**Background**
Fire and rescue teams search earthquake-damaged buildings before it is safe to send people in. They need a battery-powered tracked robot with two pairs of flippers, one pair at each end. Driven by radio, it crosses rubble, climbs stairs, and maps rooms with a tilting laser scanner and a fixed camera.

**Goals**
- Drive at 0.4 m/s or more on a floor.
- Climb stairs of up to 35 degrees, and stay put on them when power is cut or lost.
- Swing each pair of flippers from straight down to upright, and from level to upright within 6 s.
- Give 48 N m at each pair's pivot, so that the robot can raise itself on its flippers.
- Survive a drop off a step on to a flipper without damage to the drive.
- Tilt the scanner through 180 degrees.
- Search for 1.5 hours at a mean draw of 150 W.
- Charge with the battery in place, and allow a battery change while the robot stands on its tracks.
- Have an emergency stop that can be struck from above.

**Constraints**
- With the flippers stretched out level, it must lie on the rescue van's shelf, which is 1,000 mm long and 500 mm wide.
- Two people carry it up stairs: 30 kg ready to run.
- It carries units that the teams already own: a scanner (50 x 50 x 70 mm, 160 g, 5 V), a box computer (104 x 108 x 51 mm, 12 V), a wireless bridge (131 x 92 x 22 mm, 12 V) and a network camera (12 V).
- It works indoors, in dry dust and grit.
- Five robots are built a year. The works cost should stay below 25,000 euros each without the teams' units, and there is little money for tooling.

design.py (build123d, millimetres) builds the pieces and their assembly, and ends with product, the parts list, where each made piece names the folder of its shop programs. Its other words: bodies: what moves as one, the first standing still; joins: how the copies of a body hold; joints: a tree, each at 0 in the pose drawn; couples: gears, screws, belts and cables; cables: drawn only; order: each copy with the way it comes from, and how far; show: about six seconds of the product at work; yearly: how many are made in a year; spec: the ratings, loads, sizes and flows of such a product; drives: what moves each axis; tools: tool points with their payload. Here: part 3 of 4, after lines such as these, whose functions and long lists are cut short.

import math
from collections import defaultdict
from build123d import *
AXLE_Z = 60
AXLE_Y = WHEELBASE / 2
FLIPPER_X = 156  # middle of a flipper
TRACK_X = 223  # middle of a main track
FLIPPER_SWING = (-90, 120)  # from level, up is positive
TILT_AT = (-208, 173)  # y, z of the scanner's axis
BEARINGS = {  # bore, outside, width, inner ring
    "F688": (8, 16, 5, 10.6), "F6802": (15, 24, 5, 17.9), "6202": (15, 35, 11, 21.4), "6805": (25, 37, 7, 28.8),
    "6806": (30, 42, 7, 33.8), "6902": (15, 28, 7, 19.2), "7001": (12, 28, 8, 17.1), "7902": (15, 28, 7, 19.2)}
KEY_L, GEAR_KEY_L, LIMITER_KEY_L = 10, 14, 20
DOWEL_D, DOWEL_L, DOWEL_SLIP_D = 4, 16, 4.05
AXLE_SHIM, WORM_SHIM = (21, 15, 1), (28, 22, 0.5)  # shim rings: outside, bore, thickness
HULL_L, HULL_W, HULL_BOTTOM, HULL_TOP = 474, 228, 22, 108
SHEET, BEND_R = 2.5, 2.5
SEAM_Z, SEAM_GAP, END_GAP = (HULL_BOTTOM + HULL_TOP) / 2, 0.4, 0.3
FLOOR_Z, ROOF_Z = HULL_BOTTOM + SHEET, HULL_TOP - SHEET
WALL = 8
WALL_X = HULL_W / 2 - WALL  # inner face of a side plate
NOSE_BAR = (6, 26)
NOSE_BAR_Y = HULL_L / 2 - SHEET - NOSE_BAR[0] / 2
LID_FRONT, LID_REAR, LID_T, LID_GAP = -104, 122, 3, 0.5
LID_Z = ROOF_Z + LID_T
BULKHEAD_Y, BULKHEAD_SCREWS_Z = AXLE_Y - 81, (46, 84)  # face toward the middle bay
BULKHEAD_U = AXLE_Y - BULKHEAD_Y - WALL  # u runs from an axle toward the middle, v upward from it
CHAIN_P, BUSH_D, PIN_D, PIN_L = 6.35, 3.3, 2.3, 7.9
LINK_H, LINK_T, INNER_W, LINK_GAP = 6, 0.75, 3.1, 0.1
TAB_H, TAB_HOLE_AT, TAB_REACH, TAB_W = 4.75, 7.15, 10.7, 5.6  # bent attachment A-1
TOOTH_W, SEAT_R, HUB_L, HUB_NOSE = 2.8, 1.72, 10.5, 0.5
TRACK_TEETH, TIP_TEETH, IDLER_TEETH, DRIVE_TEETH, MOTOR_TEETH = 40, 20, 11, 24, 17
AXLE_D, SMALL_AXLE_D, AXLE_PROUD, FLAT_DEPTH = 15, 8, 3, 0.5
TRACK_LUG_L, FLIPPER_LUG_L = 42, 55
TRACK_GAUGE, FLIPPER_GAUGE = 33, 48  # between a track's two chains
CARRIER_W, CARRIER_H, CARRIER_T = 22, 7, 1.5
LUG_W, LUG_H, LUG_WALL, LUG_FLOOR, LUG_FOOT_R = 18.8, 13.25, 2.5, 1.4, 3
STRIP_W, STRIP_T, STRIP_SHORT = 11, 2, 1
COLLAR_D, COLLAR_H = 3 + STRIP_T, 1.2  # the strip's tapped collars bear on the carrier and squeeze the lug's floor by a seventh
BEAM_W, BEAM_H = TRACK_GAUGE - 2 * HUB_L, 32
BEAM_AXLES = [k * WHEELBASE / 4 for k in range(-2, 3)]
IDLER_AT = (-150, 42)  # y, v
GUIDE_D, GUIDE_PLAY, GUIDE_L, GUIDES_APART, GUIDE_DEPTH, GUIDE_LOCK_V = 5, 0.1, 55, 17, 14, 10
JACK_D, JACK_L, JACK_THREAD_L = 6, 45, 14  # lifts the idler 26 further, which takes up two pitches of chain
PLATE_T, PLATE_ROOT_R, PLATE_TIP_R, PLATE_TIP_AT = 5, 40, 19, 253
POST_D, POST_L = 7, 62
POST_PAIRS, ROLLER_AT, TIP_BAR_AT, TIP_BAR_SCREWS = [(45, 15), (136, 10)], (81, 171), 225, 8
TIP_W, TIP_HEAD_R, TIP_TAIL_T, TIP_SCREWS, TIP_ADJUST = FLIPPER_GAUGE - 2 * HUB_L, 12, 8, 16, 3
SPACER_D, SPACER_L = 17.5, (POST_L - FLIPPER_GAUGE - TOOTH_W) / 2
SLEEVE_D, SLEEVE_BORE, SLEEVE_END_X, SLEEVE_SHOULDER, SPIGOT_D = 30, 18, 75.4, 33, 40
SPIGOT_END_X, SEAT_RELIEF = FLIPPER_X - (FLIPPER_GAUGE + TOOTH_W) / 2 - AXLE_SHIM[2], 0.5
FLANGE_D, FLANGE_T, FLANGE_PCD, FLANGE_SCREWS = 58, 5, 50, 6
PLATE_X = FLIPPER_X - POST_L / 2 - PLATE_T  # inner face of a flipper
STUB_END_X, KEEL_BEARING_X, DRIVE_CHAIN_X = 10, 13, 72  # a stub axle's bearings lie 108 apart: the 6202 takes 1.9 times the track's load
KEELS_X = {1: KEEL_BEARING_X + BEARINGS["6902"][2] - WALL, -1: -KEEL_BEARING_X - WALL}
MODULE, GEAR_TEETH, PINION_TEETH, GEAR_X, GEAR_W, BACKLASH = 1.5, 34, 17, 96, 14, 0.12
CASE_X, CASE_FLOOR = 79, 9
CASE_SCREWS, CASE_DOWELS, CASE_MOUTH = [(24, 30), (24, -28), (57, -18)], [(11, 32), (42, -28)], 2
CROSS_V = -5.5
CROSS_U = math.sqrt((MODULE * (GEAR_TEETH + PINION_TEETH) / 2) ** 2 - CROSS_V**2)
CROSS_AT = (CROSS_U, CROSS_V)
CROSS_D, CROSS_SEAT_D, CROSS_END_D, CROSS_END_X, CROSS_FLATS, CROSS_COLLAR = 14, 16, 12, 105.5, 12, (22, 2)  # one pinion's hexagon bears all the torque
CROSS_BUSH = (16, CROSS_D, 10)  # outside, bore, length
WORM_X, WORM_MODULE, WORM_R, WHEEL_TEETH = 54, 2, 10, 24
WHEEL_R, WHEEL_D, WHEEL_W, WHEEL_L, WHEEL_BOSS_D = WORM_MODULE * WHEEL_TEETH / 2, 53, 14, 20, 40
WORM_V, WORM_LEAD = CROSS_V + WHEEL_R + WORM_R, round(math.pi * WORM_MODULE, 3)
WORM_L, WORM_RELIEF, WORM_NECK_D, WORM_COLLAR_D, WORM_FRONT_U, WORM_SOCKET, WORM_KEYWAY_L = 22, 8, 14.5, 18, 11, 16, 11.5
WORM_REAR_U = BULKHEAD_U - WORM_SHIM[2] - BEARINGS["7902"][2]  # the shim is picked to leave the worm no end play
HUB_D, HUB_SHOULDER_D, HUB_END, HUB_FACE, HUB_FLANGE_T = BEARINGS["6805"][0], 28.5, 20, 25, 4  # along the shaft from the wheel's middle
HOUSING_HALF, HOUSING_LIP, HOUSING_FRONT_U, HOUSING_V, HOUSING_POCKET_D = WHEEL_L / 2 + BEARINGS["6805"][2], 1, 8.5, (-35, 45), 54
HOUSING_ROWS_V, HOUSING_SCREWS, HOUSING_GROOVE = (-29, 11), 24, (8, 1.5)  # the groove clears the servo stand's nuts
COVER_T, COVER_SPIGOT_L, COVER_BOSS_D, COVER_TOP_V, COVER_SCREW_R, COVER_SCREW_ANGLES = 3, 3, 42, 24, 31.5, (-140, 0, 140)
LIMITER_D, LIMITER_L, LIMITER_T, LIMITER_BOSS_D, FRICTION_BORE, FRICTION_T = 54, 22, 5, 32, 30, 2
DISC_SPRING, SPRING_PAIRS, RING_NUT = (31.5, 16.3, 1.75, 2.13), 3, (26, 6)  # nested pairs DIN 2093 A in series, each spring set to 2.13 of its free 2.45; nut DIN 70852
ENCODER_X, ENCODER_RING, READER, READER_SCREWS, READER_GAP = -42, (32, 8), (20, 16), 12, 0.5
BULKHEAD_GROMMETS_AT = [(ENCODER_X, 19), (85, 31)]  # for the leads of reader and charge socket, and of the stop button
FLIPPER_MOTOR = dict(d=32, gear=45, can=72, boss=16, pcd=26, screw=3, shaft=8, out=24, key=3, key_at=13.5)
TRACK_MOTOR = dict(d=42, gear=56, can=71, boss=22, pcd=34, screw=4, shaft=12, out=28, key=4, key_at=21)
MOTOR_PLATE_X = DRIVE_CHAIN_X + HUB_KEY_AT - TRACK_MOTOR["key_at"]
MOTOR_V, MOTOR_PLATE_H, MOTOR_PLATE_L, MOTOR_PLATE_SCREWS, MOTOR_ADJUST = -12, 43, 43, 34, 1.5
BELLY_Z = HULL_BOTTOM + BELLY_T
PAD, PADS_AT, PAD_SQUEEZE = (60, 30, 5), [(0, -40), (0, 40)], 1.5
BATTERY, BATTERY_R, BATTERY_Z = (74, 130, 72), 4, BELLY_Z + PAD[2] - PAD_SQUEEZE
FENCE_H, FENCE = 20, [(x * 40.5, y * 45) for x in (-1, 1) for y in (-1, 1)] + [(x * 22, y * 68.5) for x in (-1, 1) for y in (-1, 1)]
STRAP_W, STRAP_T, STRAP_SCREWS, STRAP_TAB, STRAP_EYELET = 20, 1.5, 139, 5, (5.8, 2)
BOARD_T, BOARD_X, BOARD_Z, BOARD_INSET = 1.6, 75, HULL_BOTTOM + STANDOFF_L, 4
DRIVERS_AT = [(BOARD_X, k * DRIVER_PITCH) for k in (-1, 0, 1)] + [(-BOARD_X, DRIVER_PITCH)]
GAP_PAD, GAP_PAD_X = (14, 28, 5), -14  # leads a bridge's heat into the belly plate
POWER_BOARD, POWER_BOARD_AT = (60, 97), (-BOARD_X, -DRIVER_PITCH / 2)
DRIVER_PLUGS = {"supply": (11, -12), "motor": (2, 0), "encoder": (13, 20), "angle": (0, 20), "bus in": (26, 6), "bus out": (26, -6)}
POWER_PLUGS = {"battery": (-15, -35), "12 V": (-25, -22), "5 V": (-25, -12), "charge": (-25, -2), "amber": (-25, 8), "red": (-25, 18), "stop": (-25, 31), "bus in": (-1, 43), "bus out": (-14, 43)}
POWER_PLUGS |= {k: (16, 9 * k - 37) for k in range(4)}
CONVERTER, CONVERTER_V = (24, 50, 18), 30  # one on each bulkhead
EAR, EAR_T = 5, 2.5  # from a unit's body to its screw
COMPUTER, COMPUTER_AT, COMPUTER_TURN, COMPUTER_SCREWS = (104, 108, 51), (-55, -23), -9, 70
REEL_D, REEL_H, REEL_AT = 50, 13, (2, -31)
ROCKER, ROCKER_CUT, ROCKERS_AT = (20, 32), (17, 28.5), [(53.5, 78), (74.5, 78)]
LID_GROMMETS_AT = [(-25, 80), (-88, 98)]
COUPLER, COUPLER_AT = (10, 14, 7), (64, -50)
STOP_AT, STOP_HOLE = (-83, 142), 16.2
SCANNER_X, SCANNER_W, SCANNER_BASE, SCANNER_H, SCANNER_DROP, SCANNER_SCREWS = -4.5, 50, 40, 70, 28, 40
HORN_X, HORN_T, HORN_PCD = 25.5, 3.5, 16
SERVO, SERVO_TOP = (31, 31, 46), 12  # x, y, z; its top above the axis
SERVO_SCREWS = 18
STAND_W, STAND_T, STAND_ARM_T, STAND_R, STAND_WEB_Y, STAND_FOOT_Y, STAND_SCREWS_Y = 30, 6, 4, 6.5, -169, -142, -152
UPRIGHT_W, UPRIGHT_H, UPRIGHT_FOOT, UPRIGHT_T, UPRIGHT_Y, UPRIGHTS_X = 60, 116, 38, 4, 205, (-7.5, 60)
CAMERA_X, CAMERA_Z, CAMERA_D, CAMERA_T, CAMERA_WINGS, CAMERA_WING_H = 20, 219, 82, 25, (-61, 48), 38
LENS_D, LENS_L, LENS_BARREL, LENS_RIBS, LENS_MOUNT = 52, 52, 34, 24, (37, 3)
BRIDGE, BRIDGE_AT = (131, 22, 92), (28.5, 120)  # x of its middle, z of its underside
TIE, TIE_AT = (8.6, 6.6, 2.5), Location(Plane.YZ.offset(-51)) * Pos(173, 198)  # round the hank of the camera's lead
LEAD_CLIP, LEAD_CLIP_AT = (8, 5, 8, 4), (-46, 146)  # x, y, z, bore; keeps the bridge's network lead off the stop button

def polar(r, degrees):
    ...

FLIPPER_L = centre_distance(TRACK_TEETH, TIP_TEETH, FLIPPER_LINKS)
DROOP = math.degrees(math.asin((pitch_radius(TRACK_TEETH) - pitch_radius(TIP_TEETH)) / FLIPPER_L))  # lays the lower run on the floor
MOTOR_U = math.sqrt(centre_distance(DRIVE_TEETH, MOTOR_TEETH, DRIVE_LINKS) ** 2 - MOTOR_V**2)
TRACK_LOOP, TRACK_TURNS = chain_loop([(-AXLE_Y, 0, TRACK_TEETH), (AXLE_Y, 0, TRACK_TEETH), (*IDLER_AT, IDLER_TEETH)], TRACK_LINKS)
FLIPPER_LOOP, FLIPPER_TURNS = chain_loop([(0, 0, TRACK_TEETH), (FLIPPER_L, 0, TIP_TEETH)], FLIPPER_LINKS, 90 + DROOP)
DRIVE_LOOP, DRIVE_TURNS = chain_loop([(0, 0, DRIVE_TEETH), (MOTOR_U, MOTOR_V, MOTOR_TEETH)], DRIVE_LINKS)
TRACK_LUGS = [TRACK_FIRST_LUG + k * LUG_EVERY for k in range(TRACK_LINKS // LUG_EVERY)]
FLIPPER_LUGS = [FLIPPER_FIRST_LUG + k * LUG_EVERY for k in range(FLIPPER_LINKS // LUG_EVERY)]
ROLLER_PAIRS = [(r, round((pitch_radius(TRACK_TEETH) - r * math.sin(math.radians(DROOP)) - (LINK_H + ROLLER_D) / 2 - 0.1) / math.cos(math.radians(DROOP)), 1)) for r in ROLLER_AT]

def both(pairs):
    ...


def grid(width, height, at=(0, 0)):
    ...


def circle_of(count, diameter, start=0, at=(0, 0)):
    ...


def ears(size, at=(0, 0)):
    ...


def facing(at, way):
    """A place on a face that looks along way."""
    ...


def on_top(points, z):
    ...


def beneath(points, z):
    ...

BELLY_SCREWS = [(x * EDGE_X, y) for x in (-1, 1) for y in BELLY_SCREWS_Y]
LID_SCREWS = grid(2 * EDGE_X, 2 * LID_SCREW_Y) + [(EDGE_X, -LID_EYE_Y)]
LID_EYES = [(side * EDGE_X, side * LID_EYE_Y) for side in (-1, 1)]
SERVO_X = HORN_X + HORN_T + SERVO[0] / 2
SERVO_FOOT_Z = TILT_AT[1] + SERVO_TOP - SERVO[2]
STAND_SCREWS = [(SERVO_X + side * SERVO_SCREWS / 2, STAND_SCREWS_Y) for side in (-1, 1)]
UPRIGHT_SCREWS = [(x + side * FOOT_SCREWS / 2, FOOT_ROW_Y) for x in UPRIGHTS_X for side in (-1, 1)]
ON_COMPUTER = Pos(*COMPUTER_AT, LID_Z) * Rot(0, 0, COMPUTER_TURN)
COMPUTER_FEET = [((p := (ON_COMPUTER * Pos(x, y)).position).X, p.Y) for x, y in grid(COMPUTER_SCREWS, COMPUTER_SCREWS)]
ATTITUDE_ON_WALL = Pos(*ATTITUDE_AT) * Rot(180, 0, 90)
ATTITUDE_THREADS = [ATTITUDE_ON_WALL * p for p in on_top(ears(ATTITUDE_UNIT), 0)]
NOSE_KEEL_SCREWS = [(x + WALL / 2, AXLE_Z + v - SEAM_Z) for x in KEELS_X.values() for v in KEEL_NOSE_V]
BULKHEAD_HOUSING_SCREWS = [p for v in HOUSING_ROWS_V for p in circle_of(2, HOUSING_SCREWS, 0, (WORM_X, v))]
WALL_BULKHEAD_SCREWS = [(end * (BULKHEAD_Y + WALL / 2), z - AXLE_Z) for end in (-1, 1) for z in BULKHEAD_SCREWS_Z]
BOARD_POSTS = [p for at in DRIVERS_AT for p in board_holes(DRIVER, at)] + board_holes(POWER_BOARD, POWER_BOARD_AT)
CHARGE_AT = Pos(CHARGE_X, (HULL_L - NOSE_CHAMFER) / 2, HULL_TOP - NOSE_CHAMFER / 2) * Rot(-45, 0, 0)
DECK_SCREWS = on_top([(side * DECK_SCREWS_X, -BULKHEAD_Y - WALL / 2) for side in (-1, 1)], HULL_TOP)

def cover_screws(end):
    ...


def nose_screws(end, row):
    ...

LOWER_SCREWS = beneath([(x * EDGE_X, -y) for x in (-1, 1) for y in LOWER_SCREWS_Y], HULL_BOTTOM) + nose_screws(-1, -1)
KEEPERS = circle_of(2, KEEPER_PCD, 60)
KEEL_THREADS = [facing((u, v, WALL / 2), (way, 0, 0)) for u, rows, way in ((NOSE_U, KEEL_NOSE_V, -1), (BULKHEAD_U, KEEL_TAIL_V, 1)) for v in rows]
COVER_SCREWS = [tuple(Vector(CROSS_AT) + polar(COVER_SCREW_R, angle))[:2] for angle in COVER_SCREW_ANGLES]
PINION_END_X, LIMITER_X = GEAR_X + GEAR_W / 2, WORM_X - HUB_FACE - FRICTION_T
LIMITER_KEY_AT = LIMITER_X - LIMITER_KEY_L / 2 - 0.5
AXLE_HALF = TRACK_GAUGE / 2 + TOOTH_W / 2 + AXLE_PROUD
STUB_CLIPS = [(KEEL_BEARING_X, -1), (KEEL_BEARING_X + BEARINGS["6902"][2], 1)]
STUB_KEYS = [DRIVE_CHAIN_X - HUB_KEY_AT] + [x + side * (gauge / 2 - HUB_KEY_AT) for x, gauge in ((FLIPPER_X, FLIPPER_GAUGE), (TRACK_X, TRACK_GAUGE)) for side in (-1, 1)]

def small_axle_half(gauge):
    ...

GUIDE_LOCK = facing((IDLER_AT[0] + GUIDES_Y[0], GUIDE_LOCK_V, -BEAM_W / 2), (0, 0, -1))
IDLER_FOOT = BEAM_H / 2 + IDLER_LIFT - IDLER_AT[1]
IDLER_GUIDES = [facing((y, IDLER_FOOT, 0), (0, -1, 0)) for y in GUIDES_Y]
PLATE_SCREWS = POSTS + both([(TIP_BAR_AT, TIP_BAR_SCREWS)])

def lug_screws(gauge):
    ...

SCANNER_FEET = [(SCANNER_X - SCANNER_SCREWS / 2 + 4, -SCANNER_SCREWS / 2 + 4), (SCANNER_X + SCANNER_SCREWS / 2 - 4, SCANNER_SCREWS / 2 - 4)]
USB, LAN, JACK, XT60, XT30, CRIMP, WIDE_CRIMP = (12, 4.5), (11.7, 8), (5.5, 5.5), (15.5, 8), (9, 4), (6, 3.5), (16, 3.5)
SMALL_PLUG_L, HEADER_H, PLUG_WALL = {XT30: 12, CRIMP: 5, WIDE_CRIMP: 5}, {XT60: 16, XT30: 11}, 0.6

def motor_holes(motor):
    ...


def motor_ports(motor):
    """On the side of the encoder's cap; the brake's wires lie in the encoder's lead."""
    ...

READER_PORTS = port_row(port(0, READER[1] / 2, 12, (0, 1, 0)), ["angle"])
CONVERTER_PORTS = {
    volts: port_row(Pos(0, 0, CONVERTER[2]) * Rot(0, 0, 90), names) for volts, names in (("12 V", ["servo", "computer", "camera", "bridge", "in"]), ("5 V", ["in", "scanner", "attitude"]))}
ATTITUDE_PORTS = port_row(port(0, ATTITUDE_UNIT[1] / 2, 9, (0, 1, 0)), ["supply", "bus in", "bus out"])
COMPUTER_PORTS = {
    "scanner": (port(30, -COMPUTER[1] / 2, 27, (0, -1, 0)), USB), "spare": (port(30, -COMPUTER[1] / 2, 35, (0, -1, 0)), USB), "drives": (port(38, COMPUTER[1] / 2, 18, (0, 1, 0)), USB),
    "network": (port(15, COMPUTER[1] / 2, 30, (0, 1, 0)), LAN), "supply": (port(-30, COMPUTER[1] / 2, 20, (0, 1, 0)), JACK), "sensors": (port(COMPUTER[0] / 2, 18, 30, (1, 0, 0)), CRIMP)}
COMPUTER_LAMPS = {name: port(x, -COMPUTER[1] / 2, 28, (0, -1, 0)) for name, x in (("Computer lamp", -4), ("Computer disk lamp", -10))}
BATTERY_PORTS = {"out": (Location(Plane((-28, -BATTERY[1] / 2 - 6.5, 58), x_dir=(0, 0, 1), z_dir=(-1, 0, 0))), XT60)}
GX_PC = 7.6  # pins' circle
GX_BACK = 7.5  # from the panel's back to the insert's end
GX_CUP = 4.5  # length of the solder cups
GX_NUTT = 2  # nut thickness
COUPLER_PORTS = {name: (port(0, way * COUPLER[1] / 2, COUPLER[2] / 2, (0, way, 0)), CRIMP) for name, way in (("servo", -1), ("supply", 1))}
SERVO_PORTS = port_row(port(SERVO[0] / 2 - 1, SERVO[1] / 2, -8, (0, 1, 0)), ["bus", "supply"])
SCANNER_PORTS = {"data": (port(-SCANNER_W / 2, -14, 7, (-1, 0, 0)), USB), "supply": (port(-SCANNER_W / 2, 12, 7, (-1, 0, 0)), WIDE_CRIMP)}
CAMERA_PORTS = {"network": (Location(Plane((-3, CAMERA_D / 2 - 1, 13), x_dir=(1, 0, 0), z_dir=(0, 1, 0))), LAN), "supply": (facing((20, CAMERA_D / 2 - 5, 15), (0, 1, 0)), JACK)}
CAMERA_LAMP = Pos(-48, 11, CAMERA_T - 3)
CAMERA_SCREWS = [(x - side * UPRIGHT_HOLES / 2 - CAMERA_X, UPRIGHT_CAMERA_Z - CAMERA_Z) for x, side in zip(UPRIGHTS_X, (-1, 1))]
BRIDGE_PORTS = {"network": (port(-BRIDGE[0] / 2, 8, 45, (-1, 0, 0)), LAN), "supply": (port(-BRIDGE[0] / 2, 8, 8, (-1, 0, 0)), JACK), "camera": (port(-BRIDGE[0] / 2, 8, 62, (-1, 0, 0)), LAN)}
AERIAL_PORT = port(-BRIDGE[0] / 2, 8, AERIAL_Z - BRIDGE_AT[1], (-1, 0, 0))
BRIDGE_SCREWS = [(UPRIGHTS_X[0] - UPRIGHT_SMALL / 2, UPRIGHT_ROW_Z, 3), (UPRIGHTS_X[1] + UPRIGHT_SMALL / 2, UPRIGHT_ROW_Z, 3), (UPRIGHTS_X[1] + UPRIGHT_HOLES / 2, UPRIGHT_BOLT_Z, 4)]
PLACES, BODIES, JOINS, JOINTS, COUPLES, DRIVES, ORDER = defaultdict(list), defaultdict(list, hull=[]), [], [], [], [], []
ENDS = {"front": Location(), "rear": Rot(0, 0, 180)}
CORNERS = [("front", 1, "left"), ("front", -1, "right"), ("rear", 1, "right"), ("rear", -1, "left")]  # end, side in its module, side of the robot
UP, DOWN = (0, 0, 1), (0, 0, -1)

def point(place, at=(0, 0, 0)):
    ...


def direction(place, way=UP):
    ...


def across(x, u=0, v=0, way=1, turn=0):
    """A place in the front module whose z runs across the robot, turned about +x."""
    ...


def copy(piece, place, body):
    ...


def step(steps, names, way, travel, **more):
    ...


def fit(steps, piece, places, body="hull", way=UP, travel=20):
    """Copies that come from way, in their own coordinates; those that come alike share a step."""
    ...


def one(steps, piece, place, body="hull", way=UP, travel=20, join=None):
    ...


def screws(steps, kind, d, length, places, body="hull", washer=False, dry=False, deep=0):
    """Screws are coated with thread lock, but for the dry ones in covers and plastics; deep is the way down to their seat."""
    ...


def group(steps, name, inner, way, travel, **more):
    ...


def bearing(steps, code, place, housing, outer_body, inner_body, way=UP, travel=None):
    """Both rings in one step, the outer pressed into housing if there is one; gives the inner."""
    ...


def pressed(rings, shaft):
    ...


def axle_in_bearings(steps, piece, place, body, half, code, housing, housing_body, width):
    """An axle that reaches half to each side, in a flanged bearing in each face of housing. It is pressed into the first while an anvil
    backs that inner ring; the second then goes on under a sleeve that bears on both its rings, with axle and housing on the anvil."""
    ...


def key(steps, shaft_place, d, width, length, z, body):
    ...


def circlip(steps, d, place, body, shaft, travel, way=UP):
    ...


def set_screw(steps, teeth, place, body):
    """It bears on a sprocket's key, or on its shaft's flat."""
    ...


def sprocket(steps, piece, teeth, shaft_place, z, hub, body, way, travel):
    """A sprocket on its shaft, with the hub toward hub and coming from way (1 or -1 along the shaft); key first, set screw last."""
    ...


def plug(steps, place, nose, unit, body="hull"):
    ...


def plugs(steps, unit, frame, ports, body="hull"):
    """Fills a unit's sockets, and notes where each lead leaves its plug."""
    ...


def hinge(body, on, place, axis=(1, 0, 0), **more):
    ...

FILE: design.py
def track(steps, kind, frame, loop, lugs, gauge, body):
    """Two chains, closed round the sprockets by their connecting links, then the lugs, both ways from the top; gives the chains."""
    chains = [copy(f"{kind} chain {hand} hand", frame * Pos(0, 0, side * gauge / 2), body) for hand, side in (("left", 1), ("right", -1))]
    steps.append({"put": chains, "in_place": "wound"})
    top = max(range(len(loop)), key=lambda k: loop[k].position.Y)
    for k in sorted(lugs, key=lambda k: abs(k - top)):
        seat = frame * loop[k] * Location(Plane((0, TAB_H, 0), x_dir=(0, 0, 1), z_dir=(0, 1, 0)))
        one(steps, f"{kind} carrier", seat, body, travel=3)
        one(steps, f"{kind} lug", seat * Pos(0, 0, CARRIER_T), body, travel=CARRIER_H)
        strip = copy(f"{kind} strip", seat * beneath([(0, 0)], CARRIER_T + COLLAR_H + STRIP_T)[0], body)
        steps.append({"put": [strip], "path": [direction(seat, (0, 0, LUG_FLOOR + 0.3)), [math.copysign(FLIPPER_LUG_L, frame.position.X), 0, 0]]})
        pair = [copy("Button screw M3x6, thread lock", seat * p, body) for p in beneath(lug_screws(gauge), -LINK_T)]
        way_in = ((0, 0, -6.2), (0, math.copysign(14.2, top - k), 0), (0, 0, 30))  # where the next lug is still missing
        steps.append({"put": pair, "path": [direction(seat, move) for move in way_in]})
    return chains


SWING_TURN = 90 + DROOP  # of a sleeve, whose keyway points to the flipper's tip
MESH = math.degrees(math.atan2(CROSS_V, CROSS_U))
GEAR_LAG = (SWING_TURN + 90 - MESH + 180 / GEAR_TEETH) % (360 / GEAR_TEETH) - 180 / GEAR_TEETH
CROSS_TURN = MESH + 90 - GEAR_LAG * GEAR_TEETH / PINION_TEETH + 180 / PINION_TEETH
FLIPPER_TORQUE = 48  # N m; the gearhead's 3.5 give it up to a friction of 0.2 in the worm, and the wheel's flanks bear 405 of their 520 MPa
PART, LEADS = {}, {}  # copies and plugs that later steps refer to


def side_wall(side):
    """A side plate with its two sleeves and their gears."""
    steps, wall = [], across(WALL_X, AXLE_Y) if side == "left" else Rot(0, 0, 180) * across(WALL_X, AXLE_Y)
    plate = one(steps, "Side plate", wall)
    if side == "left":
        attitude = one(steps, "Attitude unit", wall * ATTITUDE_ON_WALL)
        screws(steps, "Button", 3, 6, [wall * p * Pos(0, 0, EAR_T) for p in ATTITUDE_THREADS])
        plugs(steps, attitude, wall * ATTITUDE_ON_WALL, ATTITUDE_PORTS)
    for end, s, _ in (c for c in CORNERS if c[2] == side):
        body, axle, axis = f"{end} {side} flipper", f"{end} {side} axle", ENDS[end] * across(0, way=s, turn=SWING_TURN)
        ring = bearing(steps, "6806", axis * Pos(0, 0, HULL_W / 2 - BEARINGS["6806"][2]), plate, "hull", body)
        inner = []
        sleeve = one(inner, "Sleeve", axis, body)
        PART[axle, "ring"] = bearing(inner, "6202", axis * Pos(0, 0, SPIGOT_END_X - BEARINGS["6202"][2]), sleeve, body, axle)
        group(steps, f"{end} {side} sleeve", inner, direction(axis), 45)
        pressed([ring], sleeve)
        key(steps, axis, SLEEVE_D, 6, GEAR_KEY_L, GEAR_X, body)
        PART[body, "gear"], PART[body, "sleeve"] = one(steps, "Flipper gear", axis * Pos(0, 0, GEAR_X), body, DOWN, 35), sleeve
        for u, v in CASE_DOWELS:
            one(steps, "Dowel pin", ENDS[end] * across(s * (HULL_W / 2 - DOWEL_L), u, v, s), travel=DOWEL_L + 1, join=(plate, "press"))
    return steps, wall


def worm_box(end):
    """The housing with wheel, hub, cover and worm."""
    steps, cover_set, rotor, module, body, cross = [], [], [], ENDS[end], f"{end} worm", f"{end} cross shaft"
    frame, wheel = module * across(WORM_X), module * across(WORM_X, *CROSS_AT)
    axis = module * Location(Plane((WORM_X, CROSS_U - AXLE_Y, AXLE_Z + WORM_V), x_dir=UP, z_dir=(0, 1, 0)))
    housing = one(steps, "Worm housing", frame)
    front = bearing(steps, "7001", axis * beneath([(0, 0)], WORM_FRONT_U + BEARINGS["7001"][2] - CROSS_U)[0], None, "hull", body, DOWN, BULKHEAD_U)
    rings = [bearing(steps, "6805", wheel * Pos(0, 0, WHEEL_L / 2), housing, "hull", cross, DOWN, 2 * HOUSING_HALF + 2)]
    cover = one(cover_set, "Worm cover", frame * Pos(0, 0, -HOUSING_HALF))
    rings.append(bearing(cover_set, "6805", wheel * Pos(0, 0, -HOUSING_HALF), cover, "hull", cross))
    hub = one(cover_set, "Wheel hub", wheel, cross, DOWN, 45)
    pressed(rings, hub)
    key(cover_set, wheel, HUB_D, 5, LIMITER_KEY_L, 0, cross)
    PART[cross, "wheel"] = one(cover_set, "Worm wheel", wheel, cross, travel=35)
    group(steps, f"{end} wheel and cover", cover_set, direction(wheel, DOWN), 40)
    screws(steps, "Button", 3, 8, [frame * p for p in beneath(COVER_SCREWS, -HOUSING_HALF - COVER_T)])
    circlip(steps, HUB_D, wheel * Pos(0, 0, HOUSING_HALF), cross, hub, 5)
    worm = PART[body] = one(rotor, "Worm", axis, body)
    pressed([front, bearing(rotor, "7902", axis * Pos(0, 0, WORM_REAR_U - CROSS_U), None, "hull", body)], worm)
    group(steps, f"{end} worm and bearing", rotor, direction(axis), BULKHEAD_U, lead=WORM_LEAD, at=point(axis))
    one(steps, "Worm shim", axis * Pos(0, 0, BULKHEAD_U - WORM_SHIM[2] - CROSS_U), travel=2)
    hinge(body, "hull", axis, direction(axis))
    return steps


def cross_shaft(steps, end):
    """The shaft that ties a pair of flippers goes through the worm box; then limiter, encoder ring, gear cases and pinions."""
    body, module, shaft_set = f"{end} cross shaft", ENDS[end], []
    axis = module * across(0, *CROSS_AT, turn=CROSS_TURN)
    limiter, reach = axis * Pos(0, 0, LIMITER_X) * Rot(0, 180, 0), CROSS_END_X + LIMITER_X + 5
    shaft = one(shaft_set, "Cross shaft", axis, body)
    one(shaft_set, "Thrust washer", axis * Pos(0, 0, WORM_X + HUB_END), body, DOWN, CROSS_END_X + CASE_X, (shaft, "glue"))  # its steel back on the collar, its lining toward the hub
    group(steps, f"{end} cross shaft and washer", shaft_set, direction(axis), CROSS_END_X + CASE_X)
    one(steps, "Friction washer", axis * Pos(0, 0, LIMITER_X), body, DOWN, reach)
    key(steps, axis, CROSS_SEAT_D, 5, LIMITER_KEY_L, LIMITER_KEY_AT, body)
    one(steps, "Limiter plate", limiter, body, travel=reach)
    _, _, t, h = DISC_SPRING
    for pair in range(SPRING_PAIRS):
        for nested in (0, t):
            place = limiter * Pos(0, 0, LIMITER_L + pair * (t + h) + nested)
            step(steps, [copy("Disc spring", place * beneath([(0, 0)], h)[0] if pair % 2 else place, body)], direction(limiter), reach)
    one(steps, "Ring nut", limiter * Pos(0, 0, LIMITER_L + SPRING_PAIRS * (t + h)), body, travel=reach)
    one(steps, "Encoder ring", axis * Pos(0, 0, ENCODER_X - ENCODER_RING[1] / 2), body, DOWN, 75, (shaft, "glue"))
    for _, s, side in (c for c in CORNERS if c[0] == end):
        flipper, inner, out = f"{end} {side} flipper", [], module * across(0, *CROSS_AT, s, CROSS_TURN)
        case = one(inner, "Gear case left" if s > 0 else "Gear case right", module * across(s * CASE_X, way=s))
        pressed([bearing(inner, "6806", module * across(s * CASE_X, way=s), case, "hull", flipper, DOWN)], PART[flipper, "sleeve"])
        one(inner, "Cross shaft bush", out * Pos(0, 0, CASE_X + CASE_FLOOR - CROSS_BUSH[2]), way=DOWN, join=(case, "press"))
        group(steps, f"{end} {side} gear case", inner, direction(out), 30)
        PART[flipper, "pinion"] = one(steps, "Pinion", out * Pos(0, 0, GEAR_X), body, travel=25)
        circlip(steps, CROSS_END_D, out * Pos(0, 0, PINION_END_X), body, shaft, 5)
    hinge(body, "hull", axis)


def gear_motor(steps, kind, place, body, turn, travel):
    """Case and shaft in one step; the shaft is turned about the case's z."""
    names = [copy(f"{kind} motor", place, "hull"), copy(f"{kind} motor shaft", place * Rot(0, 0, turn), body)]
    step(steps, names, direction(place, DOWN), travel)
    return names


def bulkhead_face(end):
    return ENDS[end] * Location(Plane((0, -BULKHEAD_Y, AXLE_Z), x_dir=(1, 0, 0), z_dir=(0, -1, 0)))


def bulkhead(end):
    """A bulkhead with the flippers' whole drive, the encoder's reader and the track motor."""
    steps, module, body, motor_body, face = [], ENDS[end], f"{end} worm", f"{end} track motor", bulkhead_face(end)
    plate = one(steps, "Bulkhead", face)
    for at in BULKHEAD_GROMMETS_AT if end == "rear" else BULKHEAD_GROMMETS_AT[:1]:
        one(steps, "Bulkhead grommet", face * Pos(*at), join=(plate, "snap"))
    for v in HOUSING_ROWS_V:
        one(steps, "Dowel pin", face * Pos(WORM_X, v), travel=WALL + 1, join=(plate, "press"))
    flange = face * Pos(WORM_X, WORM_V) * Rot(0, 0, -90)
    motor = PART[end, "flipper motor"] = gear_motor(steps, "Flipper", flange, body, 0, 30)
    screws(steps, "Countersunk", 3, 14, [flange * p for p in on_top(motor_holes(FLIPPER_MOTOR), WALL)])
    key(steps, flange, FLIPPER_MOTOR["shaft"], FLIPPER_MOTOR["key"], KEY_L, FLIPPER_MOTOR["key_at"], body)
    group(steps, f"{end} worm box", worm_box(end), direction(face), 20)
    screws(steps, "Cap", 4, 16, [face * p for p in beneath(BULKHEAD_HOUSING_SCREWS, 0)])
    plugs(steps, motor[0], flange, motor_ports(FLIPPER_MOTOR))
    one(steps, "Motor plate", module * across(-MOTOR_PLATE_X - WALL, AXLE_Y - BULKHEAD_Y, MOTOR_V), way=(1, 0, 0))
    screws(steps, "Cap", 4, 16, [face * p for p in on_top(circle_of(2, MOTOR_PLATE_SCREWS, 90, (-MOTOR_PLATE_X - WALL / 2, MOTOR_V)), WALL)])
    cross_shaft(steps, end)
    reader = face * Pos(ENCODER_X, CROSS_V, WALL)
    plugs(steps, one(steps, "Encoder reader", reader, way=(0, -1, 0), travel=40), reader, READER_PORTS)
    screws(steps, "Cap", 3, 14, [reader * p for p in beneath(circle_of(2, READER_SCREWS), -WALL)])
    flange = module * across(-MOTOR_PLATE_X, MOTOR_U, MOTOR_V, -1)
    motor = PART[end, "track motor"] = gear_motor(steps, "Track", flange, motor_body, -DRIVE_TURNS[1], 32)
    screws(steps, "Hexagon", 4, 16, [flange * p for p in on_top(motor_holes(TRACK_MOTOR), WALL)], washer=True)  # a spanner reaches them beside the sprocket
    PART[motor_body] = sprocket(steps, "Motor sprocket", MOTOR_TEETH, flange * Rot(0, 0, -DRIVE_TURNS[1]), DRIVE_CHAIN_X - MOTOR_PLATE_X, 1, motor_body, 1, 20)
    plugs(steps, motor[0], flange, motor_ports(TRACK_MOTOR))
    hinge(motor_body, "hull", flange)
    return steps


def close_wall(side, wall):
    plate_screws = [(end * (AXLE_Y - u), v) for end in (-1, 1) for u, v in CASE_SCREWS]
    screws(ORDER, "Countersunk", 4, 16, [wall * p for p in on_top(plate_screws, WALL)])
    for end, s, _ in (c for c in CORNERS if c[2] == side):
        body = f"{end} {side} flipper"
        circlip(ORDER, SLEEVE_D, ENDS[end] * across(s * CASE_X, way=-s, turn=-90), body, PART[body, "sleeve"], 5)

def stub_axle(end, s, side):
    """The axle goes in from outside, through its drive sprocket; its keel comes down in the middle of the hull and slides on to it."""
    body, axis = f"{end} {side} axle", ENDS[end] * across(0, way=s)
    place = axis * Pos(0, 0, DRIVE_CHAIN_X) * Rot(0, 180, 0)
    if s < 0:
        step(ORDER, [wheel := copy("Drive sprocket", place, body)], direction(ENDS[end], (0, -1, 0)), 60)
    axle = PART[body] = one(ORDER, "Stub axle", axis, body, travel=SPIGOT_END_X)
    pressed([PART[body, "ring"]], axle)
    hinge(body, "hull", axis * Pos(0, 0, PLATE_X))
    if s < 0:
        key(ORDER, axis, AXLE_D, 5, KEY_L, STUB_KEYS[0], body)
        ORDER[-1]["aside"] = {wheel: direction(axis, (0, 0, -HUB_L - 1))}
        set_screw(ORDER, DRIVE_TEETH, place, body)
        chain = copy("Drive chain", ENDS[end] * across(-DRIVE_CHAIN_X), "hull")
        ORDER.append({"put": [chain], "in_place": "wound"})
        COUPLES.append({"follows": f"{end} track motor", "drive": body, "between": [PART[f"{end} track motor"], wheel], "belt": chain})
        DRIVES.append({"joint": body, "by": PART[end, "track motor"], "rated": 8, "peak": 16, "speed": 708, "brake": True})
    inboard, outboard = (axis * Pos(0, 0, z) * Rot(0, 90 - 90 * way, 0) for z, way in STUB_CLIPS)
    circlip(ORDER, AXLE_D, outboard, body, axle, STUB_END_X + 2, DOWN)
    steps, name, frame = [], f"{end} {side} keel", ENDS[end] * across(KEELS_X[s])
    pressed([bearing(steps, "6902", frame * Pos(0, 0, WALL - BEARINGS["6902"][2]), one(steps, "Keel", frame), "hull", body)], axle)
    screws(steps, "Button", 4, 8, [frame * p for p in on_top(KEEPERS, WALL)], washer=True)  # their washers keep the bearing in
    ORDER.extend([{"group": name, "steps": steps}, {"put": ["@" + name], "path": [direction(axis, (0, 0, -KEEL_BEARING_X - 1)), [0, 0, 70]]}])
    circlip(ORDER, AXLE_D, inboard, body, axle, 4)
    screws(ORDER, "Countersunk", 4, 16, [frame * p * Pos(0, 0, WALL) for p in KEEL_THREADS[2:]])


def flipper(end, s, side):
    body, axle, tip = (f"{end} {side} {what}" for what in ("flipper", "axle", "tip axle"))
    frame, axis = ENDS[end] * across(s * FLIPPER_X, way=-1, turn=DROOP), ENDS[end] * across(0, way=s)
    outward = frame * Rot(90 + 90 * s, 0, 0)  # z away from the hull
    inner_face, outer_face = -POST_L / 2 - PLATE_T, POST_L / 2 + PLATE_T
    steps, head = [], []
    one(steps, "Inner plate", outward * Pos(0, 0, inner_face + PLATE_T / 2), body)
    fit(steps, "Post", [outward * p for p in on_top(both(POST_PAIRS), 0)], body)
    carrier = one(head, "Tip carrier", frame * Pos(FLIPPER_L, 0), body)
    spindle = frame * Pos(FLIPPER_L, 0) * Rot(0, 0, FLIPPER_TURNS[1])
    axle_in_bearings(head, "Tip axle", spindle, tip, small_axle_half(FLIPPER_GAUGE), "F688", carrier, body, TIP_W)
    tips = [sprocket(head, "Tip sprocket", TIP_TEETH, spindle, z * FLIPPER_GAUGE / 2, -z, tip, z, 15) for z in (1, -1)]
    bar = frame * Location(Plane((TIP_BAR_AT, 0, 0), x_dir=UP, z_dir=(0, 1, 0)))
    one(head, "Tip bar", bar, body, DOWN, 20)
    screws(head, "Cap", 4, 16, [bar * p for p in on_top(circle_of(2, TIP_SCREWS), TIP_TAIL_T / 2)], body, washer=True)
    group(steps, f"{end} {side} tip", head, direction(outward), 10)
    screws(steps, "Button", 3, 12, [outward * p for p in beneath([at for at in PLATE_SCREWS if at not in both(ROLLER_PAIRS)], inner_face)], body)
    group(ORDER, f"{end} {side} flipper frame", steps, direction(outward), 130)
    screws(ORDER, "Button", 5, 10, [outward * p for p in on_top(circle_of(FLANGE_SCREWS, FLANGE_PCD), -POST_L / 2)], body)
    one(ORDER, "Axle shim", axis * Pos(0, 0, SPIGOT_END_X), axle, travel=125)
    roots = {z: sprocket(ORDER, "Track sprocket", TRACK_TEETH, axis, FLIPPER_X + z * FLIPPER_GAUGE / 2, -z, axle, 1, 125) for z in (-1, 1)}
    one(ORDER, "Axle spacer", axis * Pos(0, 0, FLIPPER_X + POST_L / 2 - SPACER_L), axle, travel=70)
    chains = track(ORDER, "Flipper", frame, FLIPPER_LOOP, FLIPPER_LUGS, FLIPPER_GAUGE, body)
    for x, y in both(ROLLER_PAIRS):
        pin, name = [], f"{end} {side} roller {x} {y}"
        for piece in ("Post", "Roller"):
            one(pin, piece, outward * Pos(x, y), body, travel=POST_L)
        ORDER.extend([{"group": name, "steps": pin}, {"put": ["@" + name], "path": [direction(outward, (0, math.copysign(5, -y), 0)), direction(outward, (0, 0, POST_L))]}])
        screws(ORDER, "Button", 3, 12, [outward * p for p in beneath([(x, y)], inner_face)], body)
    cover = []
    plate = one(cover, "Outer plate", outward * Pos(0, 0, outer_face - PLATE_T / 2), body)
    pressed([bearing(cover, "F6802", outward * beneath([(0, 0)], outer_face)[0], plate, body, axle)], PART[axle])
    group(ORDER, f"{end} {side} outer plate", cover, direction(outward), 65)
    screws(ORDER, "Button", 3, 12, [outward * p for p in on_top(PLATE_SCREWS, outer_face)], body)
    swing = {"range": [round(a + DROOP, 1) for a in FLIPPER_SWING]} if s > 0 else {}
    hinge(body, "hull", axis * Pos(0, 0, HULL_W / 2), direction(frame), **swing)
    hinge(tip, body, spindle)
    COUPLES.extend({"follows": tip, "drive": axle, "between": [wheel, roots[-s * z]], "belt": chain} for wheel, chain, z in zip(tips, chains, (1, -1)))


def main_track(side, s):
    frame, steps = across(s * TRACK_X, AXLE_Y), []
    ends = {y: f"{end} {side} axle" for y, end in ((-AXLE_Y, "front"), (AXLE_Y, "rear"))}
    stubs = {y: across(0, AXLE_Y + y, way=s) for y in ends}
    wheels = {body: [sprocket(ORDER, "End sprocket", TRACK_TEETH, stubs[y], TRACK_X - TRACK_GAUGE / 2, 1, body, 1, 45)] for y, body in ends.items()}  # inboard, then outboard
    beam = one(steps, "Beam", frame)

    def idle(into, body, place, code, housing, axle, half, piece, teeth):
        axle_in_bearings(into, axle, place, body, half, code, housing, "hull", BEAM_W)
        wheels[body] = [sprocket(into, piece, teeth, place, z * TRACK_GAUGE / 2, -z, body, z, 16) for z in (-s, s)]
        hinge(body, "hull", place)

    slider, at_idler = [], frame * Pos(*IDLER_AT)
    block = one(slider, "Idler block", at_idler)
    for place in IDLER_GUIDES:
        one(slider, "Guide pin", at_idler * place * Pos(0, 0, -GUIDE_DEPTH), join=(block, "press"))
    idle(slider, f"{side} idler", at_idler * Rot(0, 0, TRACK_TURNS[2]), "F688", block, "Idler axle", small_axle_half(TRACK_GAUGE), "Idler sprocket", IDLER_TEETH)
    group(steps, f"{side} idler block", slider, list(UP), GUIDE_L)
    screws(steps, "Set", JACK_D, JACK_L, [at_idler * facing((0, IDLER_FOOT - JACK_L, 0), (0, -1, 0))], dry=True)  # its key goes in through the wide gap between the lugs
    screws(steps, "Set", 4, 4, [frame * GUIDE_LOCK * Pos(0, 0, 4 - (BEAM_W - GUIDE_D) / 2)])
    for k, y in enumerate(BEAM_AXLES):
        if y in ends:
            seats = [frame * Pos(y, 0) * Rot(flip, 0, 0) * Pos(0, 0, BEAM_W / 2 - BEARINGS["F6802"][2]) for flip in (0, 180)]
            pressed([bearing(steps, "F6802", place, beam, "hull", ends[y]) for place in seats], PART[ends[y]])
        else:
            turn = (0.5 - (y + AXLE_Y) / CHAIN_P) % 1 - 0.5  # in teeth, on the lower run
            idle(steps, f"{side} middle axle {k}", frame * Pos(y, 0) * Rot(0, 0, turn * 360 / TRACK_TEETH), "F6802", beam, "Middle axle", AXLE_HALF, "Middle sprocket", TRACK_TEETH)
    group(ORDER, f"{side} beam", steps, [s, 0, 0], 50)
    for y, body in ends.items():
        wheels[body].append(sprocket(ORDER, "End sprocket", TRACK_TEETH, stubs[y], TRACK_X + TRACK_GAUGE / 2, -1, body, 1, 16))
    chains = track(ORDER, "Track", frame, TRACK_LOOP, TRACK_LUGS, TRACK_GAUGE, "hull")[::-s]
    driven = ends[s * AXLE_Y]
    for k, chain in enumerate(chains):
        COUPLES.extend({"follows": body, "drive": driven, "between": [pair[k], wheels[driven][k]], "belt": chain} for body, pair in wheels.items() if body != driven)


def running_gear():
    walls = {side: side_wall(side) for side in ("right", "left")}
    group(ORDER, "right wall", walls["right"][0], None, 0)
    for end in ENDS:
        group(ORDER, f"{end} bulkhead set", bulkhead(end), [1, 0, 0], 40)
    group(ORDER, "left wall", walls["left"][0], [1, 0, 0], 40)
    for side, (_, wall) in walls.items():
        close_wall(side, wall)
    for _, wall in walls.values():  # the cross shafts have placed the bulkheads
        screws(ORDER, "Button", 4, 16, [wall * p for p in on_top(WALL_BULKHEAD_SCREWS, WALL)])
    for corner in CORNERS:
        stub_axle(*corner)
    for module in ENDS.values():
        bar = module * Location(Plane((0, -NOSE_BAR_Y, SEAM_Z), x_dir=(1, 0, 0), z_dir=(0, -1, 0)))
        one(ORDER, "Nose bar", bar)
        screws(ORDER, "Countersunk", 4, 14, [bar * p for p in on_top(NOSE_KEEL_SCREWS, NOSE_BAR[0] / 2)])
    for _, wall in walls.values():
        screws(ORDER, "Button", 3, 16, [wall * Pos(end * NOSE_BAR_Y, SEAM_Z - AXLE_Z, WALL) for end in (-1, 1)])
    for corner in CORNERS:
        flipper(*corner)
    main_track("left", 1)
    main_track("right", -1)
    for (end, _, lead), (_, _, other) in zip(CORNERS[::2], CORNERS[1::2]):
        first, second, cross = f"{end} {lead} flipper", f"{end} {other} flipper", f"{end} cross shaft"
        sense = 1 if end == "front" else -1
        COUPLES.append({"follows": cross, "drive": first, "ratio": sense * GEAR_TEETH / PINION_TEETH, "between": [PART[first, "pinion"], PART[first, "gear"]]})
        COUPLES.append({"follows": second, "drive": cross, "ratio": sense * PINION_TEETH / GEAR_TEETH, "between": [PART[second, "gear"], PART[second, "pinion"]]})
        COUPLES.append({"follows": f"{end} worm", "drive": cross, "ratio": sense * WHEEL_TEETH, "between": [PART[f"{end} worm"], PART[cross, "wheel"]]})
        DRIVES.append({"joint": first, "by": PART[end, "flipper motor"], "rated": FLIPPER_TORQUE, "peak": 69, "speed": 20, "brake": True})  # the peak is the limiter's


ON_DRIVERS = [Pos(x, y, BOARD_Z) * Rot(0, 0, 0 if x > 0 else 180) for x, y in DRIVERS_AT]  # their plugs lie toward the side plates
ON_POWER_BOARD = Pos(*POWER_BOARD_AT, BOARD_Z)


def header(steps, board, name, place, nose):
    """A board's power socket with its plug."""
    socket = one(steps, "XT60 header" if nose is XT60 else "XT30 header", place, join=(board, "solder"))
    LEADS[board, name] = plug(steps, place * Pos(0, 0, HEADER_H[nose]), nose, socket)


def belly():
    """The belly plate with the boards, and the battery's fence and pads."""
    steps = []
    plate = one(steps, "Belly plate", Pos(0, 0, HULL_BOTTOM))
    for place in on_top(BOARD_POSTS, HULL_BOTTOM):
        one(steps, "Board standoff", place, join=(plate, "press"))
    fit(steps, "Fence post", on_top(FENCE, BELLY_Z))
    screws(steps, "Countersunk", 3, 8, beneath(FENCE, HULL_BOTTOM))
    for place in on_top(PADS_AT, BELLY_Z):
        one(steps, "Battery pad", place, join=(plate, "glue"))
    for frame in ON_DRIVERS:
        one(steps, "Gap pad", frame * Pos(GAP_PAD_X, 0, BELLY_Z - BOARD_Z), join=(plate, "glue"))
        board = one(steps, "Driver board", frame)
        for name in ("supply", "motor"):
            header(steps, board, name, frame * Pos(*DRIVER_PLUGS[name], BOARD_T) * Rot(0, 0, 90), XT30)
    board = one(steps, "Power board", ON_POWER_BOARD)
    for name in ("battery", *range(len(ON_DRIVERS))):
        header(steps, board, name, ON_POWER_BOARD * Pos(*POWER_PLUGS[name], BOARD_T), XT60 if name == "battery" else XT30)
    screws(steps, "Button", 3, 6, on_top(BOARD_POSTS, BOARD_Z + BOARD_T))
    return steps


def middle_bay():
    for (end, module), volts in zip(ENDS.items(), CONVERTER_PORTS):
        one(ORDER, "Lower cover", module, way=DOWN, travel=50)
        screws(ORDER, "Countersunk", 3, 8, [module * p for p in LOWER_SCREWS], dry=True)
        frame = bulkhead_face(end) * Pos(0, CONVERTER_V) * Rot(180, 0, 90)
        converter = one(ORDER, f"Converter {volts}", frame)
        screws(ORDER, "Button", 3, 8, [frame * p for p in on_top(ears(CONVERTER), EAR_T)])
        plugs(ORDER, converter, frame, CONVERTER_PORTS[volts])
    group(ORDER, "belly set", belly(), list(DOWN), 55)
    screws(ORDER, "Countersunk", 3, 8, beneath(BELLY_SCREWS, HULL_BOTTOM), dry=True)


def battery():
    """It is charged in place. With the lid off and the strap open it lifts out, while the robot stands on its tracks."""
    frame = Pos(0, 0, BATTERY_Z)
    plugs(ORDER, one(ORDER, "Battery", frame, travel=HULL_TOP - BATTERY_Z), frame, BATTERY_PORTS)
    one(ORDER, "Battery strap", Pos(0, 0, BELLY_Z), travel=HULL_TOP - BELLY_Z)
    screws(ORDER, "Button", 3, 6, on_top(circle_of(2, STRAP_SCREWS, 90), BELLY_Z + STRAP_EYELET[1]), deep=HULL_TOP - BELLY_Z)


TILT = Pos(0, *TILT_AT)
SCANNER = TILT * Pos(SCANNER_X, 0, -SCANNER_DROP)
CAMERA = Location(Plane((CAMERA_X, UPRIGHT_Y - UPRIGHT_T, CAMERA_Z), x_dir=(1, 0, 0), z_dir=(0, -1, 0)))
ON_BRIDGE = Pos(BRIDGE_AT[0], UPRIGHT_Y, BRIDGE_AT[1])
SERVO_PLUG = Location(Plane((HORN_X + HORN_T + SERVO[0] - 3.5, TILT_AT[0] - SERVO[1] / 2, TILT_AT[1] - 22), x_dir=(1, 0, 0), z_dir=(0, -1, 0)))


def front_deck():
    steps, body = [], "scanner tilt"
    cover = one(steps, "Front cover", Location())
    for place in beneath(STAND_SCREWS, ROOF_Z):
        one(steps, "Clinch nut M3", place, travel=3, join=(cover, "press"))
    head = []
    one(head, "Servo stand", Location(Plane.YZ.offset(SERVO_X)))
    servo = [copy("Servo", TILT * Pos(HORN_X + HORN_T, 0, 0), "hull"), copy("Servo horn", TILT * Location(Plane((HORN_X, 0, 0), x_dir=(0, 1, 0), z_dir=(-1, 0, 0))), body)]
    step(head, [*servo, copy("Servo plug", SERVO_PLUG, "hull")], list(UP), 20)
    plugs(head, servo[0], PLACES["Servo"][0], SERVO_PORTS)
    screws(head, "Button", 3, 10, beneath(grid(SERVO_SCREWS, SERVO_SCREWS, (SERVO_X, TILT_AT[0])), SERVO_FOOT_Z - STAND_ARM_T), dry=True)
    one(head, "Cradle", TILT, body, (-1, 0, 0))
    screws(head, "Cap", 2, 5, [TILT * facing((HORN_X - SHEET, y, z), (-1, 0, 0)) for y, z in circle_of(4, HORN_PCD)], body)
    scanner = [copy(f"Scanner {part}", SCANNER, body) for part in ("base", "window", "cap")]
    step(head, scanner, list(UP), 50)
    screws(head, "Button", 3, 6, [TILT * p for p in beneath(SCANNER_FEET, -SCANNER_DROP - SHEET)], body)
    plugs(head, scanner[0], SCANNER, SCANNER_PORTS, body)
    group(steps, "scanner head", head, list(UP), 20)
    screws(steps, "Button", 3, 10, on_top(STAND_SCREWS, HULL_TOP + STAND_T))
    group(ORDER, "front deck", steps, list(UP), 50)
    screws(ORDER, "Countersunk", 3, 8, cover_screws(-1) + DECK_SCREWS + nose_screws(-1, 1), dry=True)
    hinge(body, "hull", TILT * Pos(HORN_X, 0, 0), range=[-90, 90])
    DRIVES.append({"joint": body, "by": servo, "rated": 1, "peak": 3, "speed": 300, "brake": False})


def rear_deck():
    steps = []
    cover = one(steps, "Rear cover", Location())
    for place in beneath(UPRIGHT_SCREWS, ROOF_Z):
        one(steps, "Clinch nut M4", place, travel=3, join=(cover, "press"))
    step(steps, [copy(f"Stop button {part}", Pos(*STOP_AT, HULL_TOP), "hull") for part in ("body", "head")], list(UP), 25)
    one(steps, "Stop button nut", Pos(*STOP_AT, ROOF_Z - 3), way=DOWN)
    one(steps, "Lead clip", Pos(*LEAD_CLIP_AT, HULL_TOP), join=(cover, "glue"))
    fit(steps, "Camera upright", [Pos(x, UPRIGHT_Y, HULL_TOP) for x in UPRIGHTS_X])
    screws(steps, "Button", 4, 10, on_top(UPRIGHT_SCREWS, HULL_TOP + UPRIGHT_T))
    shell, insert, pins = (copy(f"Charge socket {part}", CHARGE_AT * Pos(0, 0, -SHEET), "hull") for part in ("shell", "insert", "pins"))
    step(steps, [shell, insert, pins], direction(CHARGE_AT, DOWN), 15)
    JOINS.extend([[insert, shell, "press"], [pins, insert, "press"]])  # as the socket is sold
    one(steps, "Charge socket nut", CHARGE_AT * Pos(0, 0, -GX_NUTT), travel=12)
    lens = CAMERA * Pos(0, 0, CAMERA_T + 1)
    camera = [copy(piece, place, "hull") for piece, place in (("Camera", CAMERA), ("Camera lens", lens), ("Camera lens mount", lens), ("Camera lens glass", lens * Pos(0, 0, LENS_L - 5)), ("Camera lamp", CAMERA * CAMERA_LAMP))]
    step(steps, camera, direction(CAMERA), 20)
    screws(steps, "Button", 4, 12, [CAMERA * p for p in beneath(CAMERA_SCREWS, -UPRIGHT_T)], dry=True)
    bridge = [copy("Wireless bridge", ON_BRIDGE, "hull"), copy("Aerial nut", ON_BRIDGE * AERIAL_PORT, "hull")]
    step(steps, bridge, [0, 1, 0], 20)
    one(steps, "Aerial", ON_BRIDGE * Pos(AERIAL_PORT.position), way=(-1, 0, 0))
    for x, z, d in BRIDGE_SCREWS:
        screws(steps, "Button", d, UPRIGHT_T + 2 * d, [facing((x, UPRIGHT_Y - UPRIGHT_T, z), (0, -1, 0))], dry=True)
    plugs(steps, camera[0], CAMERA, CAMERA_PORTS)
    plugs(steps, bridge[0], ON_BRIDGE, BRIDGE_PORTS)
    group(ORDER, "rear deck", steps, list(UP), 50)
    screws(ORDER, "Countersunk", 3, 8, cover_screws(1) + nose_screws(1, 1), dry=True)


def lid():
    steps = []
    pane = one(steps, "Clear lid", Pos(0, 0, ROOF_Z))
    for place in on_top(LID_GROMMETS_AT, ROOF_Z):
        one(steps, "Grommet", place, join=(pane, "snap"))
    for colour, at in zip(("Amber", "Red"), ROCKERS_AT):
        switch = [copy(f"{colour} switch {part}", Pos(*at, LID_Z), "hull") for part in ("housing", "rocker")]
        step(steps, switch, list(UP), 25)
        JOINS.append([switch[0], pane, "snap"])
    computer = [copy("Computer", ON_COMPUTER, "hull"), *(copy(lamp, ON_COMPUTER * place, "hull") for lamp, place in COMPUTER_LAMPS.items())]
    step(steps, computer, list(UP), 20)
    screws(steps, "Button", 3, 8, beneath(COMPUTER_FEET, ROOF_Z), washer=True, dry=True)
    one(steps, "Cable reel", ON_COMPUTER * Pos(*REEL_AT, COMPUTER[2]), join=(computer[0], "glue"))  # with double-sided tape
    plugs(steps, computer[0], ON_COMPUTER, COMPUTER_PORTS)
    coupler = Pos(*COUPLER_AT, LID_Z)
    plugs(steps, one(steps, "Lead coupler", coupler, join=(pane, "glue")), coupler, COUPLER_PORTS)  # with double-sided tape
    group(ORDER, "lid set", steps, list(UP), 30)
    screws(ORDER, "Button", 3, 8, on_top(LID_SCREWS, LID_Z), washer=True, dry=True)
    fit(ORDER, "Eye bolt", on_top(LID_EYES, LID_Z), travel=9)
    ORDER.append({"put": [copy("Twist tie", TIE_AT, "hull")], "in_place": "tied"})


running_gear()
middle_bay()
front_deck()
rear_deck()
battery()
lid()

# ---- Wiring
# 25.2 V: battery, XT60 lead, power board. The charger (29.4 V, 2 A) plugs into the rear socket, behind a diode and a 3 A fuse.
#   Drives, 23 A, 41 A peak: through a 40 A fuse and a 40 A relay to four XT30 outlets, one a driver board.
#     Drivers 1 and 4: front and rear track motor (7.5 A, 15 A peak), its encoder and brake, and the angle reader of that end's flippers.
#       A cross shaft turns 420 degrees over the flippers' range, so the driver stores which turn it is in.
#     Drivers 3 and 2: front and rear flipper motor (4 A, 5.5 A peak), its encoder and brake.
#     Each driver limits its motor's current by a shunt, lifts its brake (0.3 A), and makes 5 V for its own sensors.
#   Logic, 3 A, on a fuse of its own: through the amber switch to both converters, and through the red switch to the stop button.
#     One of its contacts feeds the relay's coil. The other precharges the drivers, and enables their bridges and brake outputs by a wire
#     in the bus lead. Either alone stops the motors and lets the brakes' springs close, as does a blown fuse or a flat battery.
# 12 V, 5 A: computer, camera, wireless bridge and servo. 5 V, 3 A: scanner and attitude unit.
# RS-485: computer (by a converter in its USB plug), drivers 3, 2 and 1, power board, driver 4; and computer, attitude unit, servo.
# USB: scanner, through the reel. Ethernet: camera, bridge, computer.
# Leads that pass a grommet end in crimp plugs, which go through it. The boards' small sockets are among their own parts
CABLES, BEND = [], 3  # a lead's least radius, in diameters
WIRE_D, WIRE_PITCH = 1.6, 2.5


def cable(d, colour, first, last, runs=(), hangs=(), tilting=False):
    """From a plug, whose z points along the lead, to another. It hangs through the points of hangs, then runs straight between the
    corners of runs; a number is a corner so far before its plug. tilting: the first plug rides on the scanner."""
    corners = [point(last if k else first, (0, 0, p)) if isinstance(p, (int, float)) else p for k, p in enumerate(runs)]
    points, through = [first.position, *map(Vector, [*hangs, *corners]), last.position], [(first.position, direction(first))]
    for k, (a, b, c) in enumerate(zip(points, points[1:], points[2:])):
        before, after = (b - a).normalized(), (c - b).normalized()
        if k < len(hangs):
            through.append((b, after if runs and k == len(hangs) - 1 else (c - a).normalized()))
        else:
            reach = BEND * d * math.tan(math.radians(before.get_angle(after) / 2))
            through += [(b - before * reach, before), (b + after * reach, after)]
    through.append((last.position, direction(last, DOWN)))
    CABLES.append({"d": d, "finish": f"{colour} plastic", "through": [
        ["scanner tilt" if tilting and k == 0 else "hull", [round(v, 3) for v in p], [round(v, 4) for v in way]] for k, (p, way) in enumerate(through)]})


def on_driver(k, name):
    return LEADS.get((f"Driver board-{k}", name), ON_DRIVERS[k - 1] * Pos(*DRIVER_PLUGS[name], BOARD_T))


def on_power(name, pin=0):
    return LEADS.get(("Power board-1", name), ON_POWER_BOARD * Pos(*POWER_PLUGS[name], BOARD_T) * Pos(0, pin * WIRE_PITCH))


def on_rocker(k, y):
    return beneath([ROCKERS_AT[k]], LID_Z - 21)[0] * Pos(0, y)


def on_stop(x, y):
    """The front tags' leads leave forward, the rear ones' sideways."""
    return Pos(*STOP_AT, HULL_TOP - 19) * (facing((3 * x, -5.4, 0), (0, -1, 0)) if y < 0 else facing((3.25 * x, 4, 0), (x, 0, 0)))


def on_charge(side):
    return CHARGE_AT * beneath([(side * GX_PC / 2, 0)], -SHEET - GX_BACK - GX_CUP)[0]


def on_reel(side):
    return ON_COMPUTER * Pos(*REEL_AT, COMPUTER[2] + 4.5) * facing(polar(REEL_D / 2 - 2, 90 - 80 * side), (side, -0.5, 0))


def in_grommet(k, x, y, up=LID_T + 3):
    return LID_GROMMETS_AT[k][0] + x, LID_GROMMETS_AT[k][1] + y, ROOF_Z + up


def in_tie(k):
    return point(TIE_AT, (*circle_of(3, TIE[1] / 2, 150)[-k], TIE[2] / 2))


def through_bulkhead(end, k, x, v, outside, inside):
    return [point(bulkhead_face(end) * Pos(*BULKHEAD_GROMMETS_AT[k]), (x, v, z)) for z in (WALL + outside, -inside)]


def inner_wiring():
    """It leaves the way up clear for the battery."""
    cable(5, "red", LEADS["Battery-1", "out"], on_power("battery"), [4, 18])
    cable(3, "red", on_power(0), on_driver(1, "supply"), [11, (9, -78, 66), 11])
    cable(3, "red", on_power(1), on_driver(2, "supply"), [15, (-59, -73, 70), (31, -73, 70), 15])
    cable(3, "red", on_power(2), on_driver(3, "supply"), [11, (-39, 69, 65), (78, 69, 65), 11])
    cable(3, "red", on_power(3), on_driver(4, "supply"), [11, (-88, 48, 65), 11])
    cable(2.5, "red", on_power("12 V"), LEADS["Converter 12 V-1", "in"], [25, 6])
    cable(2.5, "red", on_power("5 V"), LEADS["Converter 5 V-1", "in"], [18, (-26, 86, 80), 9])
    cable(2, "red", LEADS["Converter 5 V-1", "attitude"], LEADS["Attitude unit-1", "supply"], [6, (79, 64, 90), 8])
    cable(3, "black", LEADS["Track motor-1", "motor"], on_driver(1, "motor"), [11, 37])
    cable(3, "black", LEADS["Track motor-2", "motor"], on_driver(4, "motor"), [11, 37])
    cable(3, "black", LEADS["Flipper motor-1", "motor"], on_driver(3, "motor"), [11, (93, 22, 66), 11])
    cable(3, "black", LEADS["Flipper motor-2", "motor"], on_driver(2, "motor"), [11, (-93, -69, 84), (37, -69, 66), 11])
    cable(2.5, "grey", LEADS["Track motor-1", "encoder"], on_driver(1, "encoder"), [9, 51])
    cable(2.5, "grey", LEADS["Track motor-2", "encoder"], on_driver(4, "encoder"), [9, 51])
    cable(2.5, "grey", LEADS["Flipper motor-1", "encoder"], on_driver(3, "encoder"), [13, 15])
    cable(2.5, "grey", LEADS["Flipper motor-2", "encoder"], on_driver(2, "encoder"), [9, (-84, 69, 61), (34, 69, 61), 29])
    cable(2.5, "blue", on_driver(3, "bus out"), on_driver(2, "bus in"), [20, 20])
    cable(2.5, "blue", on_driver(2, "bus out"), on_driver(1, "bus in"), [20, 20])
    cable(2.5, "blue", on_driver(1, "bus out"), on_power("bus in"), [23, (79, -69, 55), (-37, -69, 55), 24])
    cable(2.5, "blue", on_power("bus out"), on_driver(4, "bus in"), [20, 20])
    cable(WIRE_D, "yellow", on_rocker(0, 9), on_power("amber", -0.5), [14, (-35, 69, 73), 19])
    cable(WIRE_D, "yellow", on_rocker(0, 0), on_power("amber", 0.5), [20, (-33, 78, 67), 17])
    cable(WIRE_D, "yellow", on_rocker(1, 9), on_power("red", -0.5), [12, (-36, 74, 58), 26])
    cable(WIRE_D, "yellow", on_rocker(1, 0), on_power("red", 0.5), [6, (-36, 68, 49), 17])
    cable(2.5, "grey", LEADS["Encoder reader-1", "angle"], on_driver(1, "angle"), [*through_bulkhead("front", 0, 0, -2, 12, 13), (35, -73, 77), 17])
    cable(2.5, "grey", LEADS["Encoder reader-2", "angle"], on_driver(4, "angle"), [*through_bulkhead("rear", 0, 0, -2, 12, 4), (-75, 46, 66), 34])
    cable(WIRE_D, "yellow", on_stop(-1, -1), on_power("stop", -1.5), [2, *through_bulkhead("rear", 1, 1.5, -1, 2, 0), 19])
    cable(WIRE_D, "yellow", on_stop(-1, 1), on_power("stop", -0.5), [6, (-93, 139, 89), *through_bulkhead("rear", 1, 3.5, 1.5, 2, 5), (-97, 6, 52), 13])
    cable(WIRE_D, "yellow", on_stop(1, -1), on_power("stop", 0.5), [3, *through_bulkhead("rear", 1, -1.5, -1, 0, 5), 16])
    cable(WIRE_D, "yellow", on_stop(1, 1), on_power("stop", 1.5), [7, (-74, 138, 89), *through_bulkhead("rear", 1, -3.5, 1.5, 3, 12), (-100, 107, 92), 15])
    cable(WIRE_D, "red", on_charge(-1), on_power("charge", -0.5), [5, *through_bulkhead("rear", 0, 2.5, 2.5, 77, 20), (-21, 98, 81), 20])
    cable(WIRE_D, "black", on_charge(1), on_power("charge", 0.5), [5, *through_bulkhead("rear", 0, -2.5, 2.5, 77, 22), (-28, 96, 73), 17])
